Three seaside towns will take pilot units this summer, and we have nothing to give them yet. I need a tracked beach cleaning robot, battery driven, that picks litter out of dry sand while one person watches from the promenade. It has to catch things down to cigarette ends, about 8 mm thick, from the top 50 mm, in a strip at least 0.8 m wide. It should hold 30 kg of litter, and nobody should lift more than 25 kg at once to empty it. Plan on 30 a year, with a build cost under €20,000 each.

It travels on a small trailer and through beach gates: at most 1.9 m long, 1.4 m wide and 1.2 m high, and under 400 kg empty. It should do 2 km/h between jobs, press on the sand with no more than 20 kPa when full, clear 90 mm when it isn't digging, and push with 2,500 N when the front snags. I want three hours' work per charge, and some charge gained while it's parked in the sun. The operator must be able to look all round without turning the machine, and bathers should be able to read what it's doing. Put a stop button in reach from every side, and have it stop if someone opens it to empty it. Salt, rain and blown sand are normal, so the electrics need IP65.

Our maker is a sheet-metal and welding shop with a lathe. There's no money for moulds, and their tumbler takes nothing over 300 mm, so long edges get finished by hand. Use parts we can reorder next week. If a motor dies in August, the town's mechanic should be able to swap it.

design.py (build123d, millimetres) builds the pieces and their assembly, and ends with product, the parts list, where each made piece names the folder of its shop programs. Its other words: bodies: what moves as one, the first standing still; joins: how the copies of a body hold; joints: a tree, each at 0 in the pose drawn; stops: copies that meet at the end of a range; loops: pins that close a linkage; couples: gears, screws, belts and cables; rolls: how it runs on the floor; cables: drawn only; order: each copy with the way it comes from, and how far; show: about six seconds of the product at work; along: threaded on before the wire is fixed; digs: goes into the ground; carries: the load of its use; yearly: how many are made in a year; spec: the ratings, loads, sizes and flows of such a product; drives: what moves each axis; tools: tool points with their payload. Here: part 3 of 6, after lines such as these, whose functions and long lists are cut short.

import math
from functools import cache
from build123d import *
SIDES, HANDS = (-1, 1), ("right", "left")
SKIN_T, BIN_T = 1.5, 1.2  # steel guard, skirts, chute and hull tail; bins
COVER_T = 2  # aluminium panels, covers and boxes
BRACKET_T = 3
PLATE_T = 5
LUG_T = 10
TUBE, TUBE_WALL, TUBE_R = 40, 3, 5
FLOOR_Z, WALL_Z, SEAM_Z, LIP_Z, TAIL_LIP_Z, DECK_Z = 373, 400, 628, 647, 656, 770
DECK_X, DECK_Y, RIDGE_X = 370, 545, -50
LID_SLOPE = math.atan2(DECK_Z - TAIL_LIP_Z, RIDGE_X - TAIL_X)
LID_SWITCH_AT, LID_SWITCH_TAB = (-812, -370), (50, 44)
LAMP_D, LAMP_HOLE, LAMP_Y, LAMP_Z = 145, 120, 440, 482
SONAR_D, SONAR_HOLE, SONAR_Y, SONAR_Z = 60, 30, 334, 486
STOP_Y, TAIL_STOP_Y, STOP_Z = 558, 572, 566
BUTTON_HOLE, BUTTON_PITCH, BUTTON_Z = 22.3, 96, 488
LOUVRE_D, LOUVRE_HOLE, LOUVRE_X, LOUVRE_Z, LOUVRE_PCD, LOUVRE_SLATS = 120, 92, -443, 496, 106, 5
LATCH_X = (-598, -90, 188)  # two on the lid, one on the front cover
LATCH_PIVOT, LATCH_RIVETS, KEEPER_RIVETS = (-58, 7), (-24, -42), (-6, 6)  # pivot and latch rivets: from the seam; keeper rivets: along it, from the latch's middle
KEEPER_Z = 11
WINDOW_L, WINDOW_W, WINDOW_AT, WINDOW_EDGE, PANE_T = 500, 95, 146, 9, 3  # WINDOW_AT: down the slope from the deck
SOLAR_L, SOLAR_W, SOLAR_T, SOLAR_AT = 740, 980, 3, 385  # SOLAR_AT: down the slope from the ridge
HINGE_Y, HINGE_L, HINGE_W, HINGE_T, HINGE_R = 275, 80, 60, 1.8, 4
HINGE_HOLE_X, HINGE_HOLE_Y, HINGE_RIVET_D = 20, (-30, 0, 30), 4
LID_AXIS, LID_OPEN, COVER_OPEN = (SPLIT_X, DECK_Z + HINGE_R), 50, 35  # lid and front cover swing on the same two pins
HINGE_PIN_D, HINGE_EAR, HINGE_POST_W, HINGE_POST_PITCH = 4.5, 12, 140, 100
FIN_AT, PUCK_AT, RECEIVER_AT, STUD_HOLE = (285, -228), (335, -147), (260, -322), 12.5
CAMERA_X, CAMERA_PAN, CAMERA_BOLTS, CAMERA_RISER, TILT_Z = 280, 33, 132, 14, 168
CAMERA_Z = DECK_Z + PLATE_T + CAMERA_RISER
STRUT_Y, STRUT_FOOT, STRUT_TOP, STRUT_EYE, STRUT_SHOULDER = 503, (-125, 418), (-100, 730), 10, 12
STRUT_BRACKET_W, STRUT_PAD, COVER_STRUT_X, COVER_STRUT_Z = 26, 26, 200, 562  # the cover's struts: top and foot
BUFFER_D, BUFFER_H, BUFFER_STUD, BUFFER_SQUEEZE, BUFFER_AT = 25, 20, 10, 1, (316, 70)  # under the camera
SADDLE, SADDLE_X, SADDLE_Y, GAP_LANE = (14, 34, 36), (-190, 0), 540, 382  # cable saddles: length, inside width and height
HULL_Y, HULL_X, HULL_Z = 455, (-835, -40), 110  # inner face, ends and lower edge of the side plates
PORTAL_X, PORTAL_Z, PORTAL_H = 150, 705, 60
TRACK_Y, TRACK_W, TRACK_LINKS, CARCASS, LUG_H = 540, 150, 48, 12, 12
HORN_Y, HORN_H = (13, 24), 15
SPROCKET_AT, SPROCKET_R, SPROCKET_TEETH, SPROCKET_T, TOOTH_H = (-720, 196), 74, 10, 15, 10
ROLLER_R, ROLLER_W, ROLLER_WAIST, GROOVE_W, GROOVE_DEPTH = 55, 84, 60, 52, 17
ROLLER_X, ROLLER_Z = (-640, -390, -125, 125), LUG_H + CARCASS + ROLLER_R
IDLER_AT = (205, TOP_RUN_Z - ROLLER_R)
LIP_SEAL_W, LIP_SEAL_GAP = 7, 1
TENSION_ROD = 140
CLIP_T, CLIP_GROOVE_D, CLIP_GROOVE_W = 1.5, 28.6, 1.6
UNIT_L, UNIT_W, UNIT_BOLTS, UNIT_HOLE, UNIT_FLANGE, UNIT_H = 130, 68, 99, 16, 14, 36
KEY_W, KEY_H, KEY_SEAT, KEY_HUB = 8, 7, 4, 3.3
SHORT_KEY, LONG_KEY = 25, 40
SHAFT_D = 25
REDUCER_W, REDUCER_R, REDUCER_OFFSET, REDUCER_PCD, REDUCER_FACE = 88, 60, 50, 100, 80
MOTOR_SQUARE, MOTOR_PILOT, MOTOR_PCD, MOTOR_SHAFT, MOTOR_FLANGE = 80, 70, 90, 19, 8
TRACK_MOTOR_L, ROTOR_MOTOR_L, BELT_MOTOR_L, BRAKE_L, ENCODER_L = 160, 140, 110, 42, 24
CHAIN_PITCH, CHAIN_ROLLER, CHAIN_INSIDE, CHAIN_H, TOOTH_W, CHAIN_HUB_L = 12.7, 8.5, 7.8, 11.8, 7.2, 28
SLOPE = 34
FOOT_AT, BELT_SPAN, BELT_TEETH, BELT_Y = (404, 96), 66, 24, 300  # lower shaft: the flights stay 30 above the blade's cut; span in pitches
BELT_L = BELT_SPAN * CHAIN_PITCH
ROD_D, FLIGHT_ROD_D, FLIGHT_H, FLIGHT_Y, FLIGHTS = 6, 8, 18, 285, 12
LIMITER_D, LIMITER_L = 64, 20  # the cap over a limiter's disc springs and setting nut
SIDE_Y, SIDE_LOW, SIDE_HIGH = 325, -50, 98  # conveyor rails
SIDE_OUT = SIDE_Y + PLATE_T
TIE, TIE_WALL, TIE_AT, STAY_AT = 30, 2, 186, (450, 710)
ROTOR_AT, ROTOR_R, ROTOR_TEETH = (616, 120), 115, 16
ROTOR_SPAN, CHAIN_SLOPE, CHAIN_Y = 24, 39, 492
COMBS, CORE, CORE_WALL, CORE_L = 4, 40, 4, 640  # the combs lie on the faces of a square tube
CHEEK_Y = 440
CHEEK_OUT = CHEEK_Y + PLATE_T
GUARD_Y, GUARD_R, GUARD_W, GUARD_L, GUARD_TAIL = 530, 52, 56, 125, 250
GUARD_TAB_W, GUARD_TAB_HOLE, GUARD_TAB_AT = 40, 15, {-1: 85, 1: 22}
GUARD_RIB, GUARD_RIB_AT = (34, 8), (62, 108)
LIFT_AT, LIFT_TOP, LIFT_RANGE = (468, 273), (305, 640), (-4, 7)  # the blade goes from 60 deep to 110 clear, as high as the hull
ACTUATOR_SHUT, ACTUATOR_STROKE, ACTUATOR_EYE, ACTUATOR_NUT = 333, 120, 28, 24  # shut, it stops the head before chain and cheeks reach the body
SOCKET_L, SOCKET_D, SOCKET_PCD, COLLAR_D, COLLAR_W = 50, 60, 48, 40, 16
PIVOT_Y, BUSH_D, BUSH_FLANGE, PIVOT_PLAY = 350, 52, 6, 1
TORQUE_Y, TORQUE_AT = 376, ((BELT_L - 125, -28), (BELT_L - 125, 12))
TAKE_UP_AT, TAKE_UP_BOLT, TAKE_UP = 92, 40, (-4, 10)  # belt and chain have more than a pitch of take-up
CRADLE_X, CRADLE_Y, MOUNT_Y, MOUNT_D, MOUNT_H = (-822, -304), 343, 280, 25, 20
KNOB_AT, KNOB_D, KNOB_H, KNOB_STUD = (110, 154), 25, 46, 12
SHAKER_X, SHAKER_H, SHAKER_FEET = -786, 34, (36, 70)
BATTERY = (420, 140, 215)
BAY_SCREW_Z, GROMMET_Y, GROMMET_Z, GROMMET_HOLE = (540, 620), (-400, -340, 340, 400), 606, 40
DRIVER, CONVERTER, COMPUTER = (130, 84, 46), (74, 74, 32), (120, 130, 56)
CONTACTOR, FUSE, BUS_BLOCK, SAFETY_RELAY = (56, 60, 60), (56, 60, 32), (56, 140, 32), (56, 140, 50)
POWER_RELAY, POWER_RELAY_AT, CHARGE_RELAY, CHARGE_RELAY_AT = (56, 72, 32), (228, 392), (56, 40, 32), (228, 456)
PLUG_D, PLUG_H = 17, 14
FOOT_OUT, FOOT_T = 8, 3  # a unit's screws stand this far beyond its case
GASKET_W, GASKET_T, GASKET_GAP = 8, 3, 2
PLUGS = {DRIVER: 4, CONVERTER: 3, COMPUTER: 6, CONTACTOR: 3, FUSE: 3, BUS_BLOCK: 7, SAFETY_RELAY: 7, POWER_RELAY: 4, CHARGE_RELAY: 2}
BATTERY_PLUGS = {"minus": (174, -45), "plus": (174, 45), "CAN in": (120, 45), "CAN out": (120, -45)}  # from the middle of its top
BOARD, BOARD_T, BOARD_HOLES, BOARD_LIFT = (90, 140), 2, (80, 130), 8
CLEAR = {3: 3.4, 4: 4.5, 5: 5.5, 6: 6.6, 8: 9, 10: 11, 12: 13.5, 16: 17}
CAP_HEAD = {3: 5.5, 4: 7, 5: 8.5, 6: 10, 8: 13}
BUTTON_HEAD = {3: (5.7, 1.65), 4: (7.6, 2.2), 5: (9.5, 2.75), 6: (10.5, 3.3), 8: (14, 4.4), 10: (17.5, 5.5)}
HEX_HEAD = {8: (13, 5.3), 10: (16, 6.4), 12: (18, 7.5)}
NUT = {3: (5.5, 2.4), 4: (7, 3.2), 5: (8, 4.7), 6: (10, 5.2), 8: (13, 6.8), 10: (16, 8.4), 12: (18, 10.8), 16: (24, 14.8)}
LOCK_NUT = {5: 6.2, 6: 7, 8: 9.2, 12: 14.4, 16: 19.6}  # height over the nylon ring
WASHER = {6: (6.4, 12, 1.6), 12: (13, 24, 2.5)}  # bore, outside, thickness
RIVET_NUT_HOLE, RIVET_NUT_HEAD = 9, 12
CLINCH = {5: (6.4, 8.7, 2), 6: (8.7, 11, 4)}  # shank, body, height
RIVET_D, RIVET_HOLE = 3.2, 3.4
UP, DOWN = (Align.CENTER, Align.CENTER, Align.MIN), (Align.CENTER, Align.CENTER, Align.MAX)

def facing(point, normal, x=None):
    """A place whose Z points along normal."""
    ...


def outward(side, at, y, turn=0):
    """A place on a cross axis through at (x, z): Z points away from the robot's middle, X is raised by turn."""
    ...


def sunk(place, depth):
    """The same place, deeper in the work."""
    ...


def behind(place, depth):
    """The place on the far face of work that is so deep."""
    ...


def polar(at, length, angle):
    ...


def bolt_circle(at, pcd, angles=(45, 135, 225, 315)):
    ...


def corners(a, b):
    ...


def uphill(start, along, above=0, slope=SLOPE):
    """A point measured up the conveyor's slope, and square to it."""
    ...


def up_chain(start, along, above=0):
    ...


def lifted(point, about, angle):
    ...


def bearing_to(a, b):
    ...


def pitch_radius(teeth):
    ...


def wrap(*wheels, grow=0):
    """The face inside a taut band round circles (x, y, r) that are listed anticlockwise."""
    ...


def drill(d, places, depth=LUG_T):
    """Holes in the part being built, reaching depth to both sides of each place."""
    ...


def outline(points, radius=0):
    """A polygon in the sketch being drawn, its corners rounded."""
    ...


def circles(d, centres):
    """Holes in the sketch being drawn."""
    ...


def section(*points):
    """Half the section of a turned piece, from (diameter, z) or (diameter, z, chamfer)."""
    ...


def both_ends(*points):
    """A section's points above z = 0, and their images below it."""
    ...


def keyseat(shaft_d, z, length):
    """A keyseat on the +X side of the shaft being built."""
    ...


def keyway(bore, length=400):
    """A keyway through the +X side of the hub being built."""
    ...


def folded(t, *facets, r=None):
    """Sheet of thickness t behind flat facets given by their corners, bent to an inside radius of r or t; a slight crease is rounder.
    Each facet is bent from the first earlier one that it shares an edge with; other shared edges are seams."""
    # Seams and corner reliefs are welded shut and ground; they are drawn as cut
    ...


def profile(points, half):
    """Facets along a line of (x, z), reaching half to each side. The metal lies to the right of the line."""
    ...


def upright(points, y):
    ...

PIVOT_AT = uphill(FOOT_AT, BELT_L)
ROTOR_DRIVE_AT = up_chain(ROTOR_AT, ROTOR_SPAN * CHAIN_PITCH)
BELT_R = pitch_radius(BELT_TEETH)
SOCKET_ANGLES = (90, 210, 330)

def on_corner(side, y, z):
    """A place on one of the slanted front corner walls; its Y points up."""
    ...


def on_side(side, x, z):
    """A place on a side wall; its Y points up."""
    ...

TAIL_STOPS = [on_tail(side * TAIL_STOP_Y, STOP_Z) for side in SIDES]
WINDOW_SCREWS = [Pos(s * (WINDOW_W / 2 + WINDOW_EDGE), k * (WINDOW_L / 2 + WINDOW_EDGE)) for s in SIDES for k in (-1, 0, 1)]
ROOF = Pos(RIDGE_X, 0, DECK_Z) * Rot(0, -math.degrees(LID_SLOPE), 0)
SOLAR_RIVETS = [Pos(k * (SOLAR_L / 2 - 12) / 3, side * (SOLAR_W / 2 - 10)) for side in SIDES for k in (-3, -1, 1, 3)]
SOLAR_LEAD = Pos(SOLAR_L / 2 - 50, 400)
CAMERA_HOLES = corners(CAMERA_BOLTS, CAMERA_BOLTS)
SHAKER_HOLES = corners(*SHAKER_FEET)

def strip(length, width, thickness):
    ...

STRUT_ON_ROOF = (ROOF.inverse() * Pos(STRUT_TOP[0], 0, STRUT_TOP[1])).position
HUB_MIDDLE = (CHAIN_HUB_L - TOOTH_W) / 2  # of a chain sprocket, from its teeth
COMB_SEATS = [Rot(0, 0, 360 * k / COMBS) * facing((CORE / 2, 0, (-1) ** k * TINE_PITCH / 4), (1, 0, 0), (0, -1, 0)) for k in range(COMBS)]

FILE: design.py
@cache
def make_guard_band():  # its lower leg runs on behind the face's tail, and stiffens it
    with BuildPart() as band:
        with BuildSketch():
            with Locations((-GUARD_TAIL, 0)):
                SlotCenterToCenter(2 * GUARD_TAIL, 2 * GUARD_R)
                SlotCenterToCenter(2 * GUARD_TAIL, 2 * (GUARD_R - SKIN_T), mode=Mode.SUBTRACT)
                Rectangle(2 * GUARD_TAIL, 4 * GUARD_R, align=(Align.MAX, Align.CENTER), mode=Mode.SUBTRACT)
            with Locations((-GUARD_L, 0)):
                Rectangle(GUARD_TAIL, 2 * GUARD_R, align=(Align.MAX, Align.MIN), mode=Mode.SUBTRACT)
        extrude(amount=-GUARD_W)
    return band.part


@cache
def make_guard_tab():
    reach = GUARD_Y - SKIN_T - GUARD_W - CHEEK_OUT + 20
    with BuildPart() as tab:
        add(folded(BRACKET_T, *profile([(GUARD_TAB_HOLE + 9, 0), (0, 0), (0, reach)], GUARD_TAB_W / 2)))
        drill(CLEAR[5], [Pos(GUARD_TAB_HOLE, 0)])
    return tab.part


@cache
def make_guard_rib():  # stands on the inner edge of the band
    return strip(*GUARD_RIB, SKIN_T)


# ---------------------------------------------------------------- bought: fasteners and machine parts

def turned(*points):
    """A plain round part from its half section."""
    with BuildPart() as part:
        revolve(section(*points))
    return part.part


def hexagon(flats, z0, z1, mode=Mode.ADD):
    extrude(Pos(0, 0, z0) * Face(Wire.make_polygon([polar((0, 0), flats / math.sqrt(3), a) for a in range(0, 360, 60)])), z1 - z0, dir=(0, 0, 1), mode=mode)


def screw(d, length, head, top):
    with BuildPart() as part:
        revolve(section((0, -length), (d, -length, 0.1 * d), *head, (0, top)))
        hexagon(0.65 * d, top - 0.35 * d, top, Mode.SUBTRACT)
    return part.part


@cache
def make_cap_screw(d, length):
    return screw(d, length, [(d, 0), (CAP_HEAD[d], 0), (CAP_HEAD[d], d, 0.1 * d)], d)


@cache
def make_button_screw(d, length):
    across, high = BUTTON_HEAD[d]
    return screw(d, length, [(d, 0), (across, 0), (across, 0.15 * high), (0.8 * across, 0.65 * high), (0.45 * across, high)], high)


@cache
def make_countersunk_screw(d, length):
    return screw(d, length, [(d, -0.62 * d), (2.24 * d, 0)], 0)


@cache
def make_set_screw(d, length):
    return screw(d, length, [(d, 0)], 0)


@cache
def make_shoulder_screw(shoulder, length, d):
    return screw(d, length + d + 5, [(d, -length), (shoulder - 0.03, -length), (shoulder - 0.03, 0), (1.6 * shoulder, 0), (1.6 * shoulder, 0.7 * shoulder, 0.5)], 0.7 * shoulder)


@cache
def make_hex_bolt(d, length):
    with BuildPart() as bolt:
        revolve(section((0, -length), (d, -length, 0.6), (d, 0), (0, 0)))
        hexagon(HEX_HEAD[d][0], 0, HEX_HEAD[d][1])
    return bolt.part


def ring_nut(flats, d, high):
    with BuildPart() as nut:
        hexagon(flats, 0, high)
        revolve(section((d, 0), (1.16 * flats, 0, 0.06 * flats), (1.16 * flats, high, 0.06 * flats), (d, high)), mode=Mode.INTERSECT)
    return nut.part


@cache
def make_nut(d):
    return ring_nut(NUT[d][0], d, NUT[d][1])


@cache
def make_lock_nut(d):
    (flats, high), top = NUT[d], LOCK_NUT[d]
    with BuildPart() as nut:
        add(make_nut(d))
        revolve(section((d, high), (0.94 * flats, high), (0.94 * flats, top, 0.07 * flats), (d, top)))
    return nut.part


@cache
def make_washer(d):
    bore, outside, thickness = WASHER[d]
    return turned((bore, 0), (outside, 0), (outside, thickness), (bore, thickness))


@cache
def make_lid_spacer():
    return turned((4.3, 0), (8, 0), (8, GASKET_GAP), (4.3, GASKET_GAP))


@cache
def make_rivet_nut():  # as set in a tube's wall
    return turned((7.2, 0), (RIVET_NUT_HEAD - 0.1, 0), (8.9, -1.5), (8.9, -TUBE_WALL), (12, -TUBE_WALL), (12, -4.5), (8.9, -4.5), (8.9, -12.5), (6, -12.5), (6, -6), (7.2, -6))


@cache
def make_panel_nut(d):
    return ring_nut(d + 6, d, 5)


@cache
def make_clinch_nut(d):
    shank, body, high = CLINCH[d]
    return turned((d, -0.9), (shank, -0.9), (shank, 0), (body, 0), (body, high), (d, high))


@cache
def make_standoff():
    return turned((3, 0), (4.2, 0), (4.2, BOARD_LIFT), (3, BOARD_LIFT))


@cache
def make_rivet(grip, d=RIVET_D):
    return turned((d / 2, 1.3), (1.4 * d, 1), (2.1 * d, 0.4), (2.1 * d, 0), (d, 0), (d, -grip), (1.45 * d, -grip - 0.2), (1.45 * d, -grip - 1.3), (d, -grip - d), (d / 2, -grip - d))


@cache
def make_tension_rod():
    return turned((0, -TENSION_ROD), (16, -TENSION_ROD, 1), (16, 0, 1), (0, 0))


@cache
def make_key(length):
    with BuildPart() as key:
        with BuildSketch():
            SlotOverall(length, KEY_W)
        extrude(amount=KEY_H)
    return key.part


def race(size):
    """The diameter at which a ball bearing's rings are parted."""
    return size[0] + 0.32 * (size[1] - size[0])


@cache
def make_inner_ring(size):
    return turned((size[0], 0), (race(size), 0), (race(size), size[2]), (size[0], size[2]))


@cache
def make_outer_ring(size):
    return turned((race(size) + 0.1, 0), (size[1], 0, 0.3), (size[1], size[2], 0.3), (race(size) + 0.1, size[2]))


@cache
def make_shaft_seal(bore, outside):  # its closed face is up
    return turned((outside, 0, 0.4), (outside, LIP_SEAL_W), (bore, LIP_SEAL_W), (bore, 4), (bore + 4, 2), (bore + 7, 5), (outside - 4, 5), (outside - 4, 0))


@cache
def make_circlip():
    with BuildPart() as clip:
        with BuildSketch():
            Circle(CLIP_GROOVE_D / 2 + 3.5)
            with Locations((CLIP_GROOVE_D / 2, 0)):
                RectangleRounded(10, 12, 2)
                Rectangle(12, 4, mode=Mode.SUBTRACT)
            circles(CLIP_GROOVE_D, [(0, 0)])
            circles(2, [(CLIP_GROOVE_D / 2 + 2.5, side * 4) for side in SIDES])
        extrude(amount=-CLIP_T)
    return clip.part


@cache
def make_unit_housing():
    with BuildPart() as housing:
        with BuildSketch():
            add(wrap((-UNIT_BOLTS / 2, 0, (UNIT_L - UNIT_BOLTS) / 2), (0, 0, UNIT_W / 2)))
            add(wrap((0, 0, UNIT_W / 2), (UNIT_BOLTS / 2, 0, (UNIT_L - UNIT_BOLTS) / 2)))
            circles(UNIT_HOLE, [(s * UNIT_BOLTS / 2, 0) for s in SIDES])
        extrude(amount=UNIT_FLANGE)
        revolve(section((0, UNIT_FLANGE), (UNIT_W - 4, UNIT_FLANGE), (UNIT_W - 6, 27, 1), (0, 27)))
        revolve(section((0, 0), (52, 0), (52, 7), (33.8, 7), (33.8, 12), (40.1, 12), (40.1, 20), (33.8, 20), (33.8, 27), (0, 27)), mode=Mode.SUBTRACT)
    return housing.part


@cache
def make_unit_ring():
    return turned((SHAFT_D, 2), (33.7, 2), (33.7, 12.05), (40, 12.05), (40, 19.95), (33.7, 19.95), (33.7, UNIT_H, 0.6), (SHAFT_D, UNIT_H))


@cache
def make_shaft_collar():
    with BuildPart() as collar:
        revolve(section((SHAFT_D, 0), (COLLAR_D, 0, 1), (COLLAR_D, COLLAR_W, 1), (SHAFT_D, COLLAR_W)))
        drill(6, [facing((COLLAR_D / 2, 0, COLLAR_W / 2), (1, 0, 0))])
    return collar.part


@cache
def make_rubber_mount():
    return turned((0, -18), (6, -18, 0.5), (6, 0), (MOUNT_D, 0), (MOUNT_D, 2), (MOUNT_D - 3, MOUNT_H / 2), (MOUNT_D, MOUNT_H - 2), (MOUNT_D, MOUNT_H), (6, MOUNT_H), (6, MOUNT_H + 18, 0.5), (0, MOUNT_H + 18))


@cache
def make_cover_buffer():
    return turned((0, -BUFFER_STUD), (6, -BUFFER_STUD, 0.5), (6, 0), (BUFFER_D, 0), (BUFFER_D, BUFFER_H, 2), (0, BUFFER_H))


@cache
def make_grommet():
    return turned((32, 2), (46, 2, 1), (46, 0), (GROMMET_HOLE, 0), (GROMMET_HOLE, -COVER_T), (46, -COVER_T), (46, -COVER_T - 2, 1), (32, -COVER_T - 2))


@cache
def make_cable_bush():
    return turned((19, 2), (30, 2, 1), (30, 0), (24.6, 0), (24.6, -14, 1), (19, -14))


@cache
def make_cable_saddle():  # a bonded mount; its cable tie is drawn as a stiff loop
    length, width, height = SADDLE
    with BuildPart() as saddle:
        Box(length, width + 4, 2, align=UP)
        with BuildSketch(Plane.YZ):
            with Locations((0, height / 2 + 2)):
                RectangleRounded(width + 3, height + 3, 6)
                RectangleRounded(width, height, 4.5, mode=Mode.SUBTRACT)
        extrude(amount=2.4, both=True)
    return saddle.part


@cache
def make_cable_gland():
    with BuildPart() as gland:
        revolve(section((0, -9), (20, -9), (20, 0), (24, 0), (24, 22, 4), (0, 22)))
        hexagon(25, 0, 6)
        Cylinder(6.5, 60, mode=Mode.SUBTRACT)
    return gland.part


# ---------------------------------------------------------------- bought: belts, chains and sprockets

def stations(wheels, count):
    """Even places along the band round wheels, from the first wheel's last point of contact; Y points outward."""
    line = wrap(*wheels).outer_wire()
    return [facing(line.position_at(k / count), (0, 0, 1), -line.tangent_at(k / count)) for k in range(count)]


TRACK_WHEELS = [(*IDLER_AT, ROLLER_R), (*SPROCKET_AT, SPROCKET_R), (ROLLER_X[0], ROLLER_Z, ROLLER_R), (ROLLER_X[3], ROLLER_Z, ROLLER_R)]
TRACK_LINK_PLACES = stations([(x, z, r + CARCASS / 2) for x, z, r in TRACK_WHEELS], 2 * TRACK_LINKS)
# The sprocket stands with a tooth in the window that is nearest its rear
WINDOW_ON_SPROCKET = min((p.position for p in TRACK_LINK_PLACES[::2]), key=lambda p: p.X)
SPROCKET_TURN = bearing_to(SPROCKET_AT, (WINDOW_ON_SPROCKET.X, WINDOW_ON_SPROCKET.Y))


@cache
def make_rubber_track():
    windows, cores = TRACK_LINK_PLACES[::2], TRACK_LINK_PLACES[1::2]
    with BuildPart() as lug:
        with BuildSketch(Plane.XY.offset(-12)):
            outline([(-15, 3), (15, 3), (8, CARCASS / 2 + LUG_H), (-8, CARCASS / 2 + LUG_H)])
        extrude(amount=12 - TRACK_W / 2, dir=(0, 0, 1))
    with BuildPart() as horn:
        with BuildSketch(Plane.XY.offset(HORN_Y[0])):
            outline([(-11, -4), (-5, -CARCASS / 2 - HORN_H), (5, -CARCASS / 2 - HORN_H), (11, -4)])
        extrude(amount=HORN_Y[1] - HORN_Y[0])
    with BuildPart() as track:
        with BuildSketch():
            add(wrap(*TRACK_WHEELS, grow=CARCASS))
            add(wrap(*TRACK_WHEELS), mode=Mode.SUBTRACT)
        extrude(amount=TRACK_W / 2, both=True)
        add([p * lug.part for p in windows] + [p * Rot(0, 180, 0) * lug.part for p in cores] + [p * Rot(0, turn, 0) * horn.part for p in cores for turn in (0, 180)])
        with Locations(*windows):
            Box(28, 2 * CARCASS, SPROCKET_T + 4, mode=Mode.SUBTRACT)
        extrude(wrap(*TRACK_WHEELS, grow=CARCASS + LUG_H), TRACK_W, both=True, mode=Mode.INTERSECT)
    return track.part


def chain_pins(teeth, span):
    """The pins of a chain round two equal sprockets, at the origin and span pitches along X."""
    r, length = pitch_radius(teeth), span * CHAIN_PITCH
    half = [(k * CHAIN_PITCH, -r) for k in range(span)] + [polar((length, 0), r, 360 * k / teeth - 90) for k in range(teeth // 2)]
    return half + [(length - x, -y) for x, y in half]


def links(pins):
    return [Pos((a[0] + b[0]) / 2, (a[1] + b[1]) / 2) * Rot(0, 0, bearing_to(a, b)) for a, b in zip(pins, pins[1:] + pins[:1])]


@cache
def make_rotor_chain():
    pins = chain_pins(ROTOR_TEETH, ROTOR_SPAN)
    with BuildPart() as chain:
        for start, level_z in ((0, CHAIN_INSIDE / 2), (1, CHAIN_INSIDE / 2 + 1.8)):  # inner and outer plates
            with BuildSketch(Plane.XY.offset(level_z), Plane.XY.offset(-level_z - 1.6)):
                with Locations(*links(pins)[start::2]):
                    SlotCenterToCenter(CHAIN_PITCH, CHAIN_H)
            extrude(amount=1.6)
        with Locations(*pins):
            add(turned(*both_ends((CHAIN_ROLLER, CHAIN_INSIDE / 2), (4.4, CHAIN_INSIDE / 2), (4.4, 8.5), (0, 8.5))))
    return chain.part


@cache
def make_sieve_belt():  # two chains and a rod on every pin. Its soft flights stand on thicker rods, which bear 550 N against the limiter's 410
    pins, ends = chain_pins(BELT_TEETH, BELT_SPAN), [(0, 0, BELT_R), (BELT_L, 0, BELT_R)]
    inner, outer = BELT_Y - CHAIN_INSIDE / 2, BELT_Y + CHAIN_INSIDE / 2
    with BuildPart() as belt:
        with BuildSketch(*[Plane.XY.offset(z) for z in (inner - 3, outer, -inner, -outer - 3)]):
            add(wrap(*ends, grow=CHAIN_H / 2))
            add(wrap(*ends, grow=-CHAIN_H / 2), mode=Mode.SUBTRACT)
        extrude(amount=3)
        with Locations(*pins):
            add(turned(*both_ends((ROD_D, inner - 1), (CHAIN_ROLLER, inner - 1), (CHAIN_ROLLER, outer + 1), (0, outer + 1))))
        with Locations(*[links(pins)[k * len(pins) // FLIGHTS] * Pos(CHAIN_PITCH / 2, 0) for k in range(FLIGHTS)]):
            Cylinder(FLIGHT_ROD_D / 2, 2 * inner)
            Box(BRACKET_T, FLIGHT_H, 2 * FLIGHT_Y, align=(Align.CENTER, Align.MAX, Align.CENTER))
    return belt.part


def chain_hub(teeth):
    return 2 * round(pitch_radius(teeth) * 0.4 + 10)


@cache
def make_chain_sprocket(teeth, width=TOOTH_W):
    r = pitch_radius(teeth)
    with BuildPart() as sprocket:
        with BuildSketch():
            Circle(r + 2.6)
            with PolarLocations(r, teeth, start_angle=90):
                add(wrap((0, 0, 0.51 * CHAIN_ROLLER), (4, 0, 0.72 * CHAIN_ROLLER)), mode=Mode.SUBTRACT)
        extrude(amount=width / 2, both=True)
        Cylinder(r - CHAIN_H, TOOTH_W)  # web, clear of the chain's plates
        Cylinder(chain_hub(teeth) / 2, CHAIN_HUB_L - TOOTH_W / 2, align=UP)
        drill(SHAFT_D, [Pos()], CHAIN_HUB_L)
        keyway(SHAFT_D)
        drill(6, [facing((-chain_hub(teeth) / 2, 0, CHAIN_HUB_L / 2), (-1, 0, 0))], 20)
    return sprocket.part


# ---------------------------------------------------------------- bought: drives
# A reducer's output turns about Z; its input and the motor lie along X.

INPUT = facing((0, REDUCER_OFFSET, 0), (1, 0, 0))
MOTOR_HOLES = [INPUT * Pos(*p, REDUCER_FACE) for p in bolt_circle((0, 0), MOTOR_PCD)]
REDUCER_HOLES = [Pos(*p, side * REDUCER_W / 2) for side in SIDES for p in bolt_circle((0, 0), REDUCER_PCD)]
ROTOR_DRIVE_OUT = CHAIN_Y - CHEEK_Y + REDUCER_W / 2  # the chain, from the reducer's middle

@cache
def make_reducer_housing():
    with BuildPart() as housing:
        revolve(section(*both_ends((2 * REDUCER_R, REDUCER_W / 2, 2), (0, REDUCER_W / 2))))
        with Locations(INPUT):
            with Locations((0, 0, 8)):
                Box(60, 66, 2 * REDUCER_FACE - 32)
            with Locations((0, 0, REDUCER_FACE)):
                Box(MOTOR_SQUARE, MOTOR_SQUARE, 12, align=DOWN)
        revolve(section(*both_ends((75, 12.1), (40.1, 12.1), (40.1, REDUCER_W), (0, REDUCER_W))), mode=Mode.SUBTRACT)
        revolve(INPUT * section((0, -45), (16.1, -45), (16.1, -30), (30.1, -30), (30.1, REDUCER_FACE - 8), (27, REDUCER_FACE - 8), (27, REDUCER_FACE - 3),
                                (MOTOR_PILOT + 0.05, REDUCER_FACE - 3), (MOTOR_PILOT + 0.05, REDUCER_FACE), (0, REDUCER_FACE)), Axis(INPUT), mode=Mode.SUBTRACT)
        drill(8, REDUCER_HOLES, 14)
        drill(6, MOTOR_HOLES, 12)
    return housing.part


@cache
def make_limiter_housing():  # the gear is gripped between friction cones in the oil bath; the sealed cap over their setting nut is drawn in one with the case
    face, end = -REDUCER_W / 2, -REDUCER_W / 2 - LIMITER_L
    with BuildPart() as housing:
        add(make_reducer_housing())
        revolve(section((LIMITER_D, face), (LIMITER_D, end, 2), (0, end), (0, end + 3), (LIMITER_D - 6, end + 3), (LIMITER_D - 6, face)))
    return housing.part


def reducer_wheel(hollow, limiter):
    face, bore = REDUCER_W / 2, SHAFT_D * hollow
    with BuildPart() as wheel:
        revolve(section(*both_ends((73, 12), (40, 12), (40, face), (bore, face))))
        if limiter:  # its disc springs and setting nut
            revolve(section((bore, -face), (40, -face), (40, -face - 1), (LIMITER_D - 10, -face - 2), (LIMITER_D - 10, 5 - face - LIMITER_L, 1), (bore, 5 - face - LIMITER_L)))
        if hollow:
            keyway(SHAFT_D)
        else:
            revolve(section((0, 0), (SHAFT_D, 0), (SHAFT_D, ROTOR_DRIVE_OUT + CHAIN_HUB_L - 2, 1), (0, ROTOR_DRIVE_OUT + CHAIN_HUB_L - 2)))
            keyseat(SHAFT_D, ROTOR_DRIVE_OUT + HUB_MIDDLE, SHORT_KEY)
    return wheel.part


@cache
def make_hollow_output():
    return reducer_wheel(hollow=True, limiter=False)


@cache
def make_limiter_output():
    return reducer_wheel(hollow=True, limiter=True)


@cache
def make_solid_output():
    return reducer_wheel(hollow=False, limiter=True)


@cache
def make_reducer_input():
    with BuildPart() as pinion:
        revolve(section((0, -44), (16, -44), (16, -29.9), (25, -29.9), (25, 30), (30, 30), (30, REDUCER_FACE - 8.1), (MOTOR_SHAFT, REDUCER_FACE - 8.1), (MOTOR_SHAFT, 42), (0, 42)))
        with Locations((0, 0, 42)):
            Box(MOTOR_SHAFT / 2 + 2.8, 6, 40, align=(Align.MIN, Align.CENTER, Align.MIN), mode=Mode.SUBTRACT)
    return pinion.part


@cache
def make_motor_housing(length):
    with BuildPart() as housing:
        with BuildSketch():
            RectangleRounded(MOTOR_SQUARE, MOTOR_SQUARE, 5)
            circles(CLEAR[6], bolt_circle((0, 0), MOTOR_PCD))
        extrude(amount=MOTOR_FLANGE)
        with BuildSketch():  # fluted corners leave room for the screws
            Rectangle(MOTOR_SQUARE, MOTOR_SQUARE)
            with Locations(*corners(MOTOR_SQUARE, MOTOR_SQUARE)):
                RectangleRounded(32, 32, 7, mode=Mode.SUBTRACT)
        extrude(amount=length)
        Cylinder(MOTOR_PILOT / 2, 2.8, align=DOWN)
        with Locations((MOTOR_SQUARE / 2, 0, length - 24)):  # socket for power and sensors
            Box(14, 26, 30, align=(Align.MIN, Align.CENTER, Align.CENTER))
        revolve(section((0, -3), (20.1, -3), (20.1, 20), (45, 20), (45, length - 25), (15.1, length - 25), (15.1, length - 6), (0, length - 6)), mode=Mode.SUBTRACT)
    return housing.part


@cache
def make_motor_rotor(length):
    with BuildPart() as rotor:
        revolve(section((0, -35), (MOTOR_SHAFT, -35, 0.5), (MOTOR_SHAFT, -4), (20, -4), (20, 20.1), (44, 20.1), (44, length - 25.1), (15, length - 25.1), (15, length - 7), (0, length - 7)))
        with Locations((0, 0, -33)):  # its key
            Box(MOTOR_SHAFT / 2 + 2.5, 6, 24, align=(Align.MIN, Align.CENTER, Align.MIN))
    return rotor.part


@cache
def make_motor_brake():  # its release lever latches, and frees the track for towing; it is drawn in one with the case
    with BuildPart() as brake:
        revolve(section((0, 0), (72, 0), (72, 12), (68, 12), (68, 15), (72, 15), (72, BRAKE_L, 2), (0, BRAKE_L)))
        lever = facing((30, 0, 24), (1, 0, 0))
        revolve(lever * section((0, 0), (8, 0), (8, 24), (16, 24, 2), (16, 44, 3), (0, 44)), Axis(lever))
    return brake.part


@cache
def make_motor_encoder():
    return turned((0, 0), (56, 0), (56, ENCODER_L, 4), (0, ENCODER_L))


ACTUATOR_L = math.dist(LIFT_TOP, LIFT_AT)


@cache
def make_actuator_housing():  # hangs along -Z from its pin, which lies along Y
    end = 40 - ACTUATOR_SHUT
    low_stop = end + 30  # the rod's nut runs between two stops
    high_stop = low_stop + ACTUATOR_STROKE + ACTUATOR_NUT
    with BuildPart() as housing:
        with BuildSketch(Plane.XZ):
            add(wrap((0, 0, 12), (0, -30, 12)))
            circles(10.1, [(0, 0)])
        extrude(amount=ACTUATOR_EYE / 2, both=True)
        with BuildSketch(Plane.XY.offset(-30)):  # gearbox with the potentiometer
            add(wrap((0, 0, 23), (46, 0, 26)))
        extrude(amount=-45)
        with Locations((46, 0, -75)):  # motor
            Cylinder(23, 92, align=DOWN)
        revolve(section((0, -75), (38, -75), (38, end + 14), (42, end + 14), (42, end, 1), (25.2, end), (25.2, low_stop), (30.2, low_stop), (30.2, high_stop), (0, high_stop)))
    return housing.part


@cache
def make_actuator_rod():  # its eye is at the origin
    nut = 70 + ACTUATOR_STROKE
    with BuildPart() as rod:
        revolve(section((0, 16), (25, 16), (25, nut), (30, nut), (30, nut + ACTUATOR_NUT), (0, nut + ACTUATOR_NUT)))
        with Locations(Rot(90, 0, 0)):
            Cylinder(23, ACTUATOR_EYE)
            Cylinder(SHAFT_D / 2 + 0.05, ACTUATOR_EYE, mode=Mode.SUBTRACT)
    return rod.part


@cache
def make_shaker_housing():  # its axis lies along Y
    with BuildPart() as housing:
        Box(SHAKER_FEET[0] + 14, SHAKER_FEET[1] + 14, PLATE_T, align=UP)
        Box(22, SHAKER_FEET[1] - 20, 14, align=UP)
        axis = facing((0, 0, SHAKER_H), (0, 1, 0))
        revolve(axis * section(*both_ends((52, 24), (24, 24), (24, 44), (52, 44), (52, 72, 5), (0, 72))), Axis(axis))
        revolve(axis * section(*both_ends((30.2, 20.1), (10.1, 20.1), (10.1, 48), (46, 48), (46, 68), (0, 68))), Axis(axis), mode=Mode.SUBTRACT)
        drill(CLEAR[5], [Pos(*p) for p in SHAKER_HOLES], PLATE_T)
    return housing.part


@cache
def make_shaker_rotor():
    with BuildPart() as rotor:
        revolve(section(*both_ends((30, 20), (10, 20), (10, 66), (0, 66))))
        with Locations((0, 0, 58), (0, 0, -58)):  # unbalance weights
            Cylinder(21, 14, arc_size=180, align=(Align.CENTER, Align.MIN, Align.CENTER))
    return rotor.part


# ---------------------------------------------------------------- bought: camera and fittings

@cache
def make_camera_foot():
    with BuildPart() as foot:
        with BuildSketch():
            RectangleRounded(158, 158, 10)
            circles(CLEAR[6], CAMERA_HOLES)
        extrude(amount=8)
        revolve(section((0, 8), (156, 8), (146, 66), (144, 68), (0, 68)))
        with Locations((-70, 0, 8)):  # cover of the terminal bay, with its screws
            Box(18, 70, 54, align=UP)
        with Locations(*[facing((-79, y, 35 + z), (-1, 0, 0)) for y, z in corners(56, 40)]):
            Cylinder(3, 4)
        revolve(section((0, 68), (60.1, 68), (60.1, 50), (90.1, 50), (90.1, 30), (0, 30)), mode=Mode.SUBTRACT)
        drill(20, [Pos()], 12)
    return foot.part


@cache
def make_camera_body():
    with BuildPart() as body:
        revolve(section((0, 30.1), (90, 30.1), (90, 49.9), (60, 49.9), (60, 70), (140, 70), (140, 96, 3), (0, 96)))
        with BuildSketch(Plane.XZ):
            with Locations((0, TILT_Z)):
                Circle(68)
                Rectangle(124, TILT_Z - 94, align=(Align.CENTER, Align.MAX))
        extrude(amount=54, both=True)
        fillet(body.edges().filter_by(GeomType.CIRCLE).filter_by(lambda e: abs(e.radius - 68) < 0.01 and e.center().Z > TILT_Z), 3)
        with BuildSketch(*[Plane.XZ.offset(side * 44) for side in SIDES]):  # seams of the side covers
            with Locations((0, TILT_Z)):
                Circle(69)
                Circle(66.5, mode=Mode.SUBTRACT)
                Rectangle(124, 69, align=(Align.CENTER, Align.MAX), mode=Mode.SUBTRACT)
        extrude(amount=0.6, both=True, mode=Mode.SUBTRACT)
        with Locations(*[Pos(0, side * 34, TILT_Z) * Rot(0, 35, 0) * Pos(0, 0, 68) for side in SIDES]):  # heads of the covers' screws
            Cylinder(5, 6)
        drill(40.1, [facing((0, 0, TILT_Z), (0, 1, 0))], 60)
    return body.part


POD_Y, POD_X, POD_Z, POD_CAP, SHIELD_GAP = (76, 156), 92, 44, 14, 7


@cache
def make_camera_pods():  # lamp on the right, camera under its sun shield on the left; the tilt axis is Y
    inner, outer = POD_Y
    shield = POD_Z + SHIELD_GAP
    with BuildPart() as pod:
        with BuildSketch(Plane.YZ) as shell:
            outline([(inner, -POD_Z), (outer - 10, -POD_Z), (outer, 10 - POD_Z), (outer, 18), (outer - 26, POD_Z), (inner, POD_Z)], 8)
        extrude(amount=POD_X, both=True)
        fillet(pod.faces().sort_by(Axis.X)[0].edges(), 6)
        with BuildSketch(*[Plane.YZ.offset(side * (POD_X - POD_CAP)) for side in SIDES]):  # seams of the end caps
            add(shell.sketch_local)
            offset(amount=-0.8, mode=Mode.SUBTRACT)
        extrude(amount=0.4, both=True, mode=Mode.SUBTRACT)
        with Locations(*[outward(1, (side * 62, -12), outer) for side in SIDES]):  # screw heads
            Cylinder(3, 3)
        with Locations(*[(x, sum(POD_Y) / 2 + y, -POD_Z) for x, y in corners(132, 44)]):
            Cylinder(4.5, 9, align=DOWN)
    with BuildPart() as pods:
        add(pod.part)
        mirror(about=Plane.XZ)
        axis = facing((0, 0, 0), (0, 1, 0))
        revolve(axis * section(*both_ends((40, 54.2), (112, 54.2), (112, 64, 3), (70, 64), (70, inner + 1), (0, inner + 1))), Axis(axis))
        with Locations(*[(x, inner + 30 + y, POD_Z) for x, y in corners(130, 32)]):  # the shield's posts
            Cylinder(4, SHIELD_GAP, align=UP)
        with BuildSketch(Plane.YZ.offset(8 - POD_X)):
            outline([(inner + 6, shield), (outer + 3, shield), (outer + 3, -30), (outer + 5, -30), (outer + 5, shield + 2), (inner + 6, shield + 2)])
        extrude(amount=2 * POD_X + 4)
        drill(56, [facing((POD_X, side * (sum(POD_Y) / 2 - 2), -4), (1, 0, 0)) for side in SIDES], 4)
        drill(6, [outward(side, p, 64) for side in SIDES for p in bolt_circle((0, 0), 98)], 2)
    return pods.part


@cache
def make_camera_glass():
    return turned((0, 0), (56, 0), (56, 3), (0, 3))


@cache
def make_lamp_housing():
    return turned((0, -62), (70, -62), (LAMP_HOLE - 8, -30), (LAMP_HOLE, -22), (LAMP_HOLE, 0), (LAMP_D, 0), (LAMP_D, 8), (LAMP_D - 10, 15), (112, 15), (112, 12), (116, 12), (116, 10), (92, 10), (54, 6), (54, 4), (60, 4), (60, 2), (0, 2))


@cache
def make_lamp_halo():
    return turned((94, 10), (116, 10), (116, 12), (112, 12), (112, 16, 2), (94, 16, 2))


@cache
def make_lamp_lens():
    with BuildPart() as lens:
        with BuildSketch(Plane.XZ):
            with BuildLine():
                Polyline((0, 20), (0, 0), (30, 0), (30, 2), (27, 2), (27, 7))
                RadiusArc((27, 7), (0, 20), -34.5)
            make_face()
        revolve()
    return lens.part


@cache
def make_lamp_nut():
    return turned((LAMP_HOLE, 0), (LAMP_HOLE + 14, 0), (LAMP_HOLE + 14, 8, 1), (LAMP_HOLE, 8))


@cache
def make_sonar():
    return turned((0, -34), (SONAR_HOLE, -34, 1), (SONAR_HOLE, 0), (SONAR_D, 0), (SONAR_D, 8, 2), (46, 8), (44, 6), (0, 6))


GUARD_FLOOR = 2


@cache
def make_stop_guard():
    with BuildPart() as guard:
        revolve(section((BUTTON_HOLE, 0), (54, 0), (52, 34), (48, 34), (48, GUARD_FLOOR), (BUTTON_HOLE, GUARD_FLOOR)))
        with BuildSketch(Plane.XZ):  # open above and below, for the hand
            with Locations((0, 36)):
                Ellipse(19, 26)
        extrude(amount=30, both=True, mode=Mode.SUBTRACT)
    return guard.part


@cache
def make_stop_button():
    with BuildPart() as button:
        revolve(section((0, -34), (20, -34), (20, -16), (22, -16), (22, 0), (29, 0), (29, 9), (20, 9), (20, 15), (32, 16), (32, 25), (24, 30), (0, 31)))
    return button.part


@cache
def make_push_button():
    return turned((0, -30), (20, -30), (20, -16), (22, -16), (22, 0), (26, 0), (26, 3, 1), (18.1, 3), (18.1, 2), (20.1, 2), (20.1, 1), (0, 1))


@cache
def make_button_cap():
    return turned((0, 0), (20, 0), (20, 1), (18, 1), (18, 4, 1), (0, 4))


@cache
def make_pilot_lamp():
    return turned((0, -30), (20, -30), (20, -16), (22, -16), (22, 0), (28, 0), (28, 11, 3), (0, 11))


@cache
def make_charge_socket():
    return turned((0, -32), (SONAR_HOLE, -32, 1), (SONAR_HOLE, 0), (42, 0), (42, 4), (36, 4), (36, 14, 2), (0, 14))


@cache
def make_service_switch():
    with BuildPart() as switch:
        revolve(section((0, -45), (SONAR_HOLE, -45, 1), (SONAR_HOLE, 0), (52, 0), (52, 6, 2), (0, 6)))
        Box(44, 10, 18, align=UP)
    return switch.part


SWITCH_BARREL, SWITCH_BODY = 30, (18, 49, 24)
SWITCH_Z = SEAM_Z + 16  # top of its barrel
LID_TAG = ROOF * Pos((LID_SWITCH_AT[0] - RIDGE_X) / math.cos(LID_SLOPE), LID_SWITCH_AT[1])


@cache
def make_lid_switch():  # two nuts set it about 5 under its magnet
    with BuildPart() as switch:
        revolve(section((0, -SWITCH_BARREL), (12, -SWITCH_BARREL), (12, 0, 0.5), (0, 0)))
        with Locations((0, 0, -SWITCH_BARREL)):
            Box(*SWITCH_BODY, align=DOWN)
    return switch.part


@cache
def make_lid_magnet():
    return turned((0, 0), (20, 0), (20, 10, 1), (0, 10))


@cache
def make_led_sign():
    with BuildPart() as sign:
        Box(WINDOW_W + 4 * WINDOW_EDGE, WINDOW_L + 4 * WINDOW_EDGE, 16, align=DOWN)
        drill(3, WINDOW_SCREWS)
    return sign.part


@cache
def make_solar_panel():
    with BuildPart() as panel:
        Box(SOLAR_L, SOLAR_W, SOLAR_T, align=UP)
        with BuildSketch(Plane.XY.offset(SOLAR_T)):  # gaps between the cells
            with GridLocations((SOLAR_L - 30) / 6, 0, 7, 1):
                Rectangle(2, SOLAR_W - 40)
            with GridLocations(0, (SOLAR_W - 42) / 6, 1, 7):
                Rectangle(SOLAR_L - 28, 2)
        extrude(amount=-0.3, mode=Mode.SUBTRACT)
        with Locations(SOLAR_LEAD):  # outlet of its lead
            Cylinder(11, 10, align=DOWN)
        drill(RIVET_HOLE, SOLAR_RIVETS)
    return panel.part


def stud():
    """The M12 stud of a deck fitting, in the part being built."""
    Cylinder(6, 14, align=DOWN)


@cache
def make_fin_antenna():
    with BuildPart() as fin:
        for z, x, length, width in ((0, 0, 156, 58), (8, -3, 148, 52), (24, -18, 112, 26), (48, -42, 62, 14), (68, -62, 20, 7)):
            with BuildSketch(Plane.XY.offset(z)):
                with Locations((x, 0)):
                    Ellipse(length / 2, width / 2)
        loft(ruled=True)
        stud()
    return fin.part


@cache
def make_puck_antenna():
    with BuildPart() as puck:
        revolve(section((0, 0), (46, 0), (46, 8), (38, 13), (0, 15)))
        stud()
    return puck.part


@cache
def make_receiver():
    with BuildPart() as receiver:
        revolve(section((0, 0), (46, 0), (46, 4), (22, 6), (22, 12), (66, 12), (74, 24), (72, 36), (48, 44), (0, 46)))
        with Locations((34, 0, 28)):  # sensor window
            Box(20, 26, 16)
        with Locations(facing((-22, -24, 50), (0.35, 1, 0.1))):  # stub aerial on its elbow
            Cylinder(7.5, 78, align=UP)
        with Locations((-22, -24, 28)):
            Cylinder(6, 26, align=UP)
        stud()
    return receiver.part


@cache
def make_handle(pitch, height, rake=0):
    half, leg = pitch / 2, [(0, 0), (0, 12), (-rake, height)] if rake else [(0, 0), (0, height)]
    with BuildPart() as handle:
        with BuildLine():
            FilletPolyline(*upright(leg, -half), *upright(leg[::-1], half), radius=10 if rake else 16)
        with BuildSketch():
            with Locations((0, -half)):
                Circle(5)
        sweep()
        with Locations(facing((-rake, 0, height), (0, 1, 0))):  # rubber grip
            Cylinder(8, pitch - 70)
        drill(5, [Pos(0, side * half) for side in SIDES], 12)
    return handle.part


@cache
def make_bin_knob():  # clamps a bin's rim to the cradle, and stays in the rim when undone
    with BuildPart() as knob:
        revolve(section((0, -KNOB_STUD), (6, -KNOB_STUD, 1), (6, 0), (14, 0), (14, KNOB_H - 12), (KNOB_D, KNOB_H - 10), (KNOB_D, KNOB_H, 2), (0, KNOB_H)))
        with BuildSketch(Plane.XY.offset(KNOB_H)):
            with PolarLocations(KNOB_D / 2 + 1, 7):
                Circle(4)
        extrude(amount=-12, mode=Mode.SUBTRACT)
    return knob.part


def hinge_leaf(leaf):
    own, other = ((-2, 0, 2), (-1, 1))[::leaf]
    knuckle = lambda ks: [facing((0, k * HINGE_L / 5, HINGE_R), (0, 1, 0)) for k in ks]
    with BuildPart() as part:
        with Locations((leaf * (HINGE_W / 4 + 0.5), 0)):
            Box(HINGE_W / 2 - 1, HINGE_L, HINGE_T, align=UP)
        with Locations(*knuckle(other)):
            Box(2 * HINGE_R + 1, 2 * HINGE_R + 1, HINGE_L / 5 + 0.2, mode=Mode.SUBTRACT)
        with Locations(*knuckle(own)):
            Cylinder(HINGE_R, HINGE_L / 5 - 0.2)
        drill(HINGE_PIN_D + 0.1, knuckle([0]), HINGE_L / 2)
        drill(4.6, [Pos(leaf * HINGE_HOLE_X, y) for y in HINGE_HOLE_Y])
    return part.part


@cache
def make_fixed_leaf():
    return hinge_leaf(1)


@cache
def make_moving_leaf():
    return hinge_leaf(-1)


# A latch lies on a wall at Z = 0, with Y up and the seam at Y = 0.
LATCH_PIN = facing((0, *LATCH_PIVOT), (1, 0, 0))
HOOK_Y = 17


@cache
def make_latch_base():
    with BuildPart() as base:
        with Locations((0, LATCH_PIVOT[0] - 4)):
            Box(12, 46, SKIN_T, align=(Align.CENTER, Align.MIN, Align.MIN))
            Box(12, 8, LATCH_PIVOT[1] + 3, align=(Align.CENTER, Align.MIN, Align.MIN))
        with Locations(LATCH_PIN):
            Cylinder(1.5, 17)
        drill(RIVET_HOLE, [Pos(0, y) for y in LATCH_RIVETS])
    return base.part


@cache
def make_latch_lever():
    pivot, height = LATCH_PIVOT
    with BuildPart() as lever:
        with BuildSketch(Plane.YZ):
            outline([(pivot - 4, height - 4), (-14, height - 3), (-14, height + 7), (pivot + 12, height + 8), (pivot + 5, height + 7), (pivot - 4, height + 4)], 1)
        extrude(amount=8.5, both=True)
        with Locations((0, pivot - 10, 0)):
            Box(12.2, 2 * 18, 4 * height, mode=Mode.SUBTRACT)
        with BuildSketch(Plane.XY.offset(height - 2)):  # the bail swings on the lever and goes past dead centre; it is drawn in one with it
            with Locations((0, -22)):
                RectangleRounded(25, HOOK_Y + 25, 4, align=(Align.CENTER, Align.MIN))
            with Locations((0, -19)):
                RectangleRounded(19, HOOK_Y + 19, 1, align=(Align.CENTER, Align.MIN), mode=Mode.SUBTRACT)
        extrude(amount=3)
        drill(3.1, [LATCH_PIN])
        drill(8, [Pos(0, y, height) for y in LATCH_RIVETS])  # way for the rivets
    return lever.part


@cache
def make_latch_keeper():
    with BuildPart() as keeper:
        with Locations((0, HOOK_Y)):
            Box(22, 13, SKIN_T, align=(Align.CENTER, Align.MAX, Align.MIN))
            Box(10, 2, LATCH_PIVOT[1] + 3, align=(Align.CENTER, Align.MAX, Align.MIN))
        drill(RIVET_HOLE, [Pos(x, KEEPER_Z) for x in KEEPER_RIVETS])
    return keeper.part


# Gas springs: foot, top, the angle by which the top swings, and the tube's length
LID_STRUT = (STRUT_FOOT, STRUT_TOP, -LID_OPEN, 262)
COVER_STRUT = ((PORTAL_X, COVER_STRUT_Z), (COVER_STRUT_X, DECK_Z + STRUT_ON_ROOF.Z), COVER_OPEN, 142)


def strut_lengths(strut):
    """A gas spring's length between its eyes, shut and open."""
    foot, top, swing, _ = strut
    return [math.dist(foot, lifted(top, LID_AXIS, angle)) for angle in (0, swing)]


def strut_eye():
    with Locations(Rot(90, 0, 0)):
        Cylinder(8, STRUT_EYE)
        Cylinder(4.05, STRUT_EYE, mode=Mode.SUBTRACT)


@cache
def make_strut_tube(strut):  # along Z from its upper eye
    end = strut[-1]
    with BuildPart() as part:
        revolve(section((0, 5), (9, 5), (9, 20), (18, 20, 3), (18, end, 1), (8.1, end), (8.1, end - 20), (15.1, end - 20), (15.1, 26), (0, 26)))
        strut_eye()
    return part.part


@cache
def make_strut_rod(strut):  # along Z from its eye on the frame
    piston = strut_lengths(strut)[1] - strut[-1] + 20
    with BuildPart() as part:
        revolve(section((0, 5), (8, 5), (8, piston), (15, piston), (15, piston + 14), (0, piston + 14)))
        strut_eye()
    return part.part


# ---------------------------------------------------------------- bought: electrics

def plugs(places):
    """Sealed, touch-proof plugs in their sockets, each with its key, on top of the unit being built."""
    with Locations(*places):
        Cylinder(PLUG_D / 2 - 2, PLUG_H, align=UP)
        with Locations((0, 0, PLUG_H)):
            Cylinder(PLUG_D / 2, PLUG_H - 4, align=DOWN)
        Box(PLUG_D / 2 + 2, 3, PLUG_H - 2, align=(Align.MAX, Align.CENTER, Align.MIN))


@cache
def make_battery():
    with BuildPart() as battery:
        with BuildSketch():
            RectangleRounded(*BATTERY[:2], 8)
        extrude(amount=BATTERY[2])
        chamfer(battery.edges().group_by(Axis.Z)[-1], 4)
        plugs([(*at, BATTERY[2]) for at in BATTERY_PLUGS.values()])
    return battery.part


def unit_plugs(size):
    return [(size[0] / 2 - 10, (k - (PLUGS[size] - 1) / 2) * size[1] / PLUGS[size], size[2]) for k in range(PLUGS[size])]


def cased_unit(size, fins=0):
    """A sealed case on a foot with two screw holes; cooling fins, and a plug for each cable on top."""
    length, width, height = size
    with BuildPart() as unit:
        Box(length + 4 * FOOT_OUT, width - 16, FOOT_T, align=UP)
        Box(*size, align=UP)
        fillet(unit.edges().filter_by(Axis.Z), 3)
        if fins:
            with Locations(*[(-20, (k - (fins - 1) / 2) * (width - 6) / fins, height) for k in range(fins)]):
                Box(length, 0.5 * width / fins, 12, mode=Mode.SUBTRACT)
        plugs(unit_plugs(size))
        drill(CLEAR[5], [Pos(s * (length / 2 + FOOT_OUT), 0) for s in SIDES], FOOT_T)
    return unit.part


@cache
def make_motor_driver():
    return cased_unit(DRIVER, 7)


@cache
def make_converter():
    return cased_unit(CONVERTER, 6)


@cache
def make_computer():
    return cased_unit(COMPUTER, 10)


@cache
def make_contactor():
    return cased_unit(CONTACTOR)


@cache
def make_bus_block():
    return cased_unit(BUS_BLOCK)


@cache
def make_safety_relay():
    return cased_unit(SAFETY_RELAY)


@cache
def make_power_relay():
    return cased_unit(POWER_RELAY)


@cache
def make_charge_relay():
    return cased_unit(CHARGE_RELAY)


@cache
def make_main_fuse():
    return cased_unit(FUSE)


# ---------------------------------------------------------------- where the copies stand; right side first

def pair(x, y, z):
    return [Pos(x, side * y, z) for side in SIDES]


def across(at, y, turn=0):
    return [outward(side, at, y, turn) for side in SIDES]


def on_tracks(points, y=0, ways=SIDES):
    """Places on both tracks at these (x, z), y out from each track's middle and looking away from it."""
    return [facing((x, side * TRACK_Y + way * y, z), (0, way, 0)) for side in SIDES for x, z in points for way in ways]


def each(places, *offsets):
    return [place * offset for place in places for offset in offsets]


def deeper(places, depth):
    return [sunk(p, depth) for p in places]


def backs(places, depth):
    return [behind(p, depth) for p in places]


def around(pcd, z, angles=(45, 135, 225, 315)):
    return [Pos(*p, z) for p in bolt_circle((0, 0), pcd, angles)]


def key_places(shaft_place, keys, length):
    return [shaft_place * facing((d / 2 - KEY_SEAT, 0, z), (1, 0, 0), (0, 0, 1)) for d, z, key_l in keys if key_l == length]


def set_screw_place(z, shaft_d=SHAFT_D):
    """A set screw 10 long with its tip on a shaft's -X side."""
    return facing((-shaft_d / 2 - 10, 0, z), (-1, 0, 0))


def aimed(start, end, y):
    return facing((start[0], y, start[1]), (end[0] - start[0], 0, end[1] - start[1]))


def on_belt(along, y, above, turn=0):
    """A place on the conveyor: X points up the slope, Z out of the belt."""
    x, z = uphill(FOOT_AT, along, above)
    return Pos(x, y, z) * Rot(0, SLOPE, 0) * Rot(0, 0, 180 + turn)


UPHILL, UP_CHAIN = 180 - SLOPE, 180 - CHAIN_SLOPE
WHEELS = [*[(x, ROLLER_Z) for x in ROLLER_X], IDLER_AT]
BOGIE_WHEELS = WHEELS[1:3]
HULL_OUT = across(SPROCKET_AT, HULL_Y + PLATE_T)
SPROCKET_SHAFTS = across(SPROCKET_AT, HULL_Y + PLATE_T, SPROCKET_TURN)
SPROCKETS = across(SPROCKET_AT, TRACK_Y, SPROCKET_TURN)
TOP_AXIS, FOOT_AXIS, *CROSS_TUBES = (outward(1, uphill(FOOT_AT, s), 0, UPHILL) for s in (BELT_L, 0, TIE_AT, *STAY_AT))
ROTOR_TURN = UP_CHAIN + 2 * 360 / ROTOR_TEETH
ROTOR_AXIS = outward(1, ROTOR_AT, 0, ROTOR_TURN)
STUBS = across(ROTOR_AT, CORE_L / 2, ROTOR_TURN)
# Reducers of the right track, the left track, the rotor and the belt
REDUCERS = [*[facing((SPROCKET_AT[0], side * (HULL_Y - REDUCER_W / 2), SPROCKET_AT[1]), (0, -1, 0)) for side in SIDES],
            outward(-1, ROTOR_DRIVE_AT, CHEEK_Y - REDUCER_W / 2, 180), outward(-1, PIVOT_AT, -TORQUE_Y - PLATE_T - REDUCER_W / 2)]
MOTORS = each(REDUCERS, INPUT * Pos(0, 0, REDUCER_FACE))
ROTOR_OUTPUT = outward(-1, ROTOR_DRIVE_AT, CHEEK_Y - REDUCER_W / 2, UP_CHAIN)
BELT_SPROCKETS = across(PIVOT_AT, BELT_Y, UPHILL) + across(FOOT_AT, BELT_Y, UPHILL)
ROTOR_SPROCKETS = [outward(-1, ROTOR_DRIVE_AT, CHAIN_Y, UP_CHAIN), outward(-1, ROTOR_AT, CHAIN_Y, ROTOR_TURN)]
BEARING_UNITS = across(FOOT_AT, SIDE_OUT, UPHILL) + across(ROTOR_AT, CHEEK_OUT, UP_CHAIN)
UNIT_BOLT_PLACES = each(BEARING_UNITS, *[Pos(s * UNIT_BOLTS / 2, 0, UNIT_FLANGE) for s in SIDES])
UNIT_OUTSIDE, UNIT_INSIDE = deeper(UNIT_BOLT_PLACES, -WASHER[12][2]), backs(UNIT_BOLT_PLACES, UNIT_FLANGE + PLATE_T)  # beside the belt's chains, the heads are inside
TRUNNIONS = across(PIVOT_AT, SIDE_Y + PLATE_T, UPHILL)
BUSHES = across(PIVOT_AT, PIVOT_Y + LUG_T)
COMB_PLACES = each([ROTOR_AXIS], *COMB_SEATS)
SOCKETS = [facing((LIFT_AT[0], side * CHEEK_Y, LIFT_AT[1]), (0, -side, 0), (0, 0, 1)) for side in SIDES]
SOCKET_SCREWS = [outward(side, at, CHEEK_OUT) for side in SIDES for at in bolt_circle(LIFT_AT, SOCKET_PCD, SOCKET_ANGLES)]
COLLARS = across(LIFT_AT, ACTUATOR_EYE / 2 + 0.3, 70)
GUARD = outward(-1, ROTOR_AT, GUARD_Y - SKIN_T, -CHAIN_SLOPE)
GUARD_TABS = [outward(-1, up_chain(ROTOR_AT, GUARD_TAB_AT[s], s * GUARD_R), CHEEK_OUT, s * 90 - CHAIN_SLOPE) for s in SIDES]
TAKE_UPS = [facing(upright([uphill(FOOT_AT, TAKE_UP_AT)], side * SIDE_OUT)[0], (-math.cos(math.radians(SLOPE)), 0, math.sin(math.radians(SLOPE))), (side, 0, side)) for side in SIDES]
CAMERA = Pos(CAMERA_X, 0, CAMERA_Z)
PODS = CAMERA * Rot(0, 0, CAMERA_PAN) * Pos(0, 0, TILT_Z)
LAMPS = [on_corner(side, LAMP_Y, LAMP_Z) for side in SIDES]
SONARS = [on_corner(side, SONAR_Y, SONAR_Z) for side in SIDES]
STOPS = [on_corner(side, STOP_Y, STOP_Z) for side in SIDES] + TAIL_STOPS
LOUVRES = [on_side(side, LOUVRE_X, LOUVRE_Z) for side in SIDES]
LATCHES = [on_side(side, x, SEAM_Z) for x in LATCH_X for side in SIDES]
DECK_FITTINGS = [Pos(*at, DECK_Z) for at in (FIN_AT, PUCK_AT, RECEIVER_AT)]
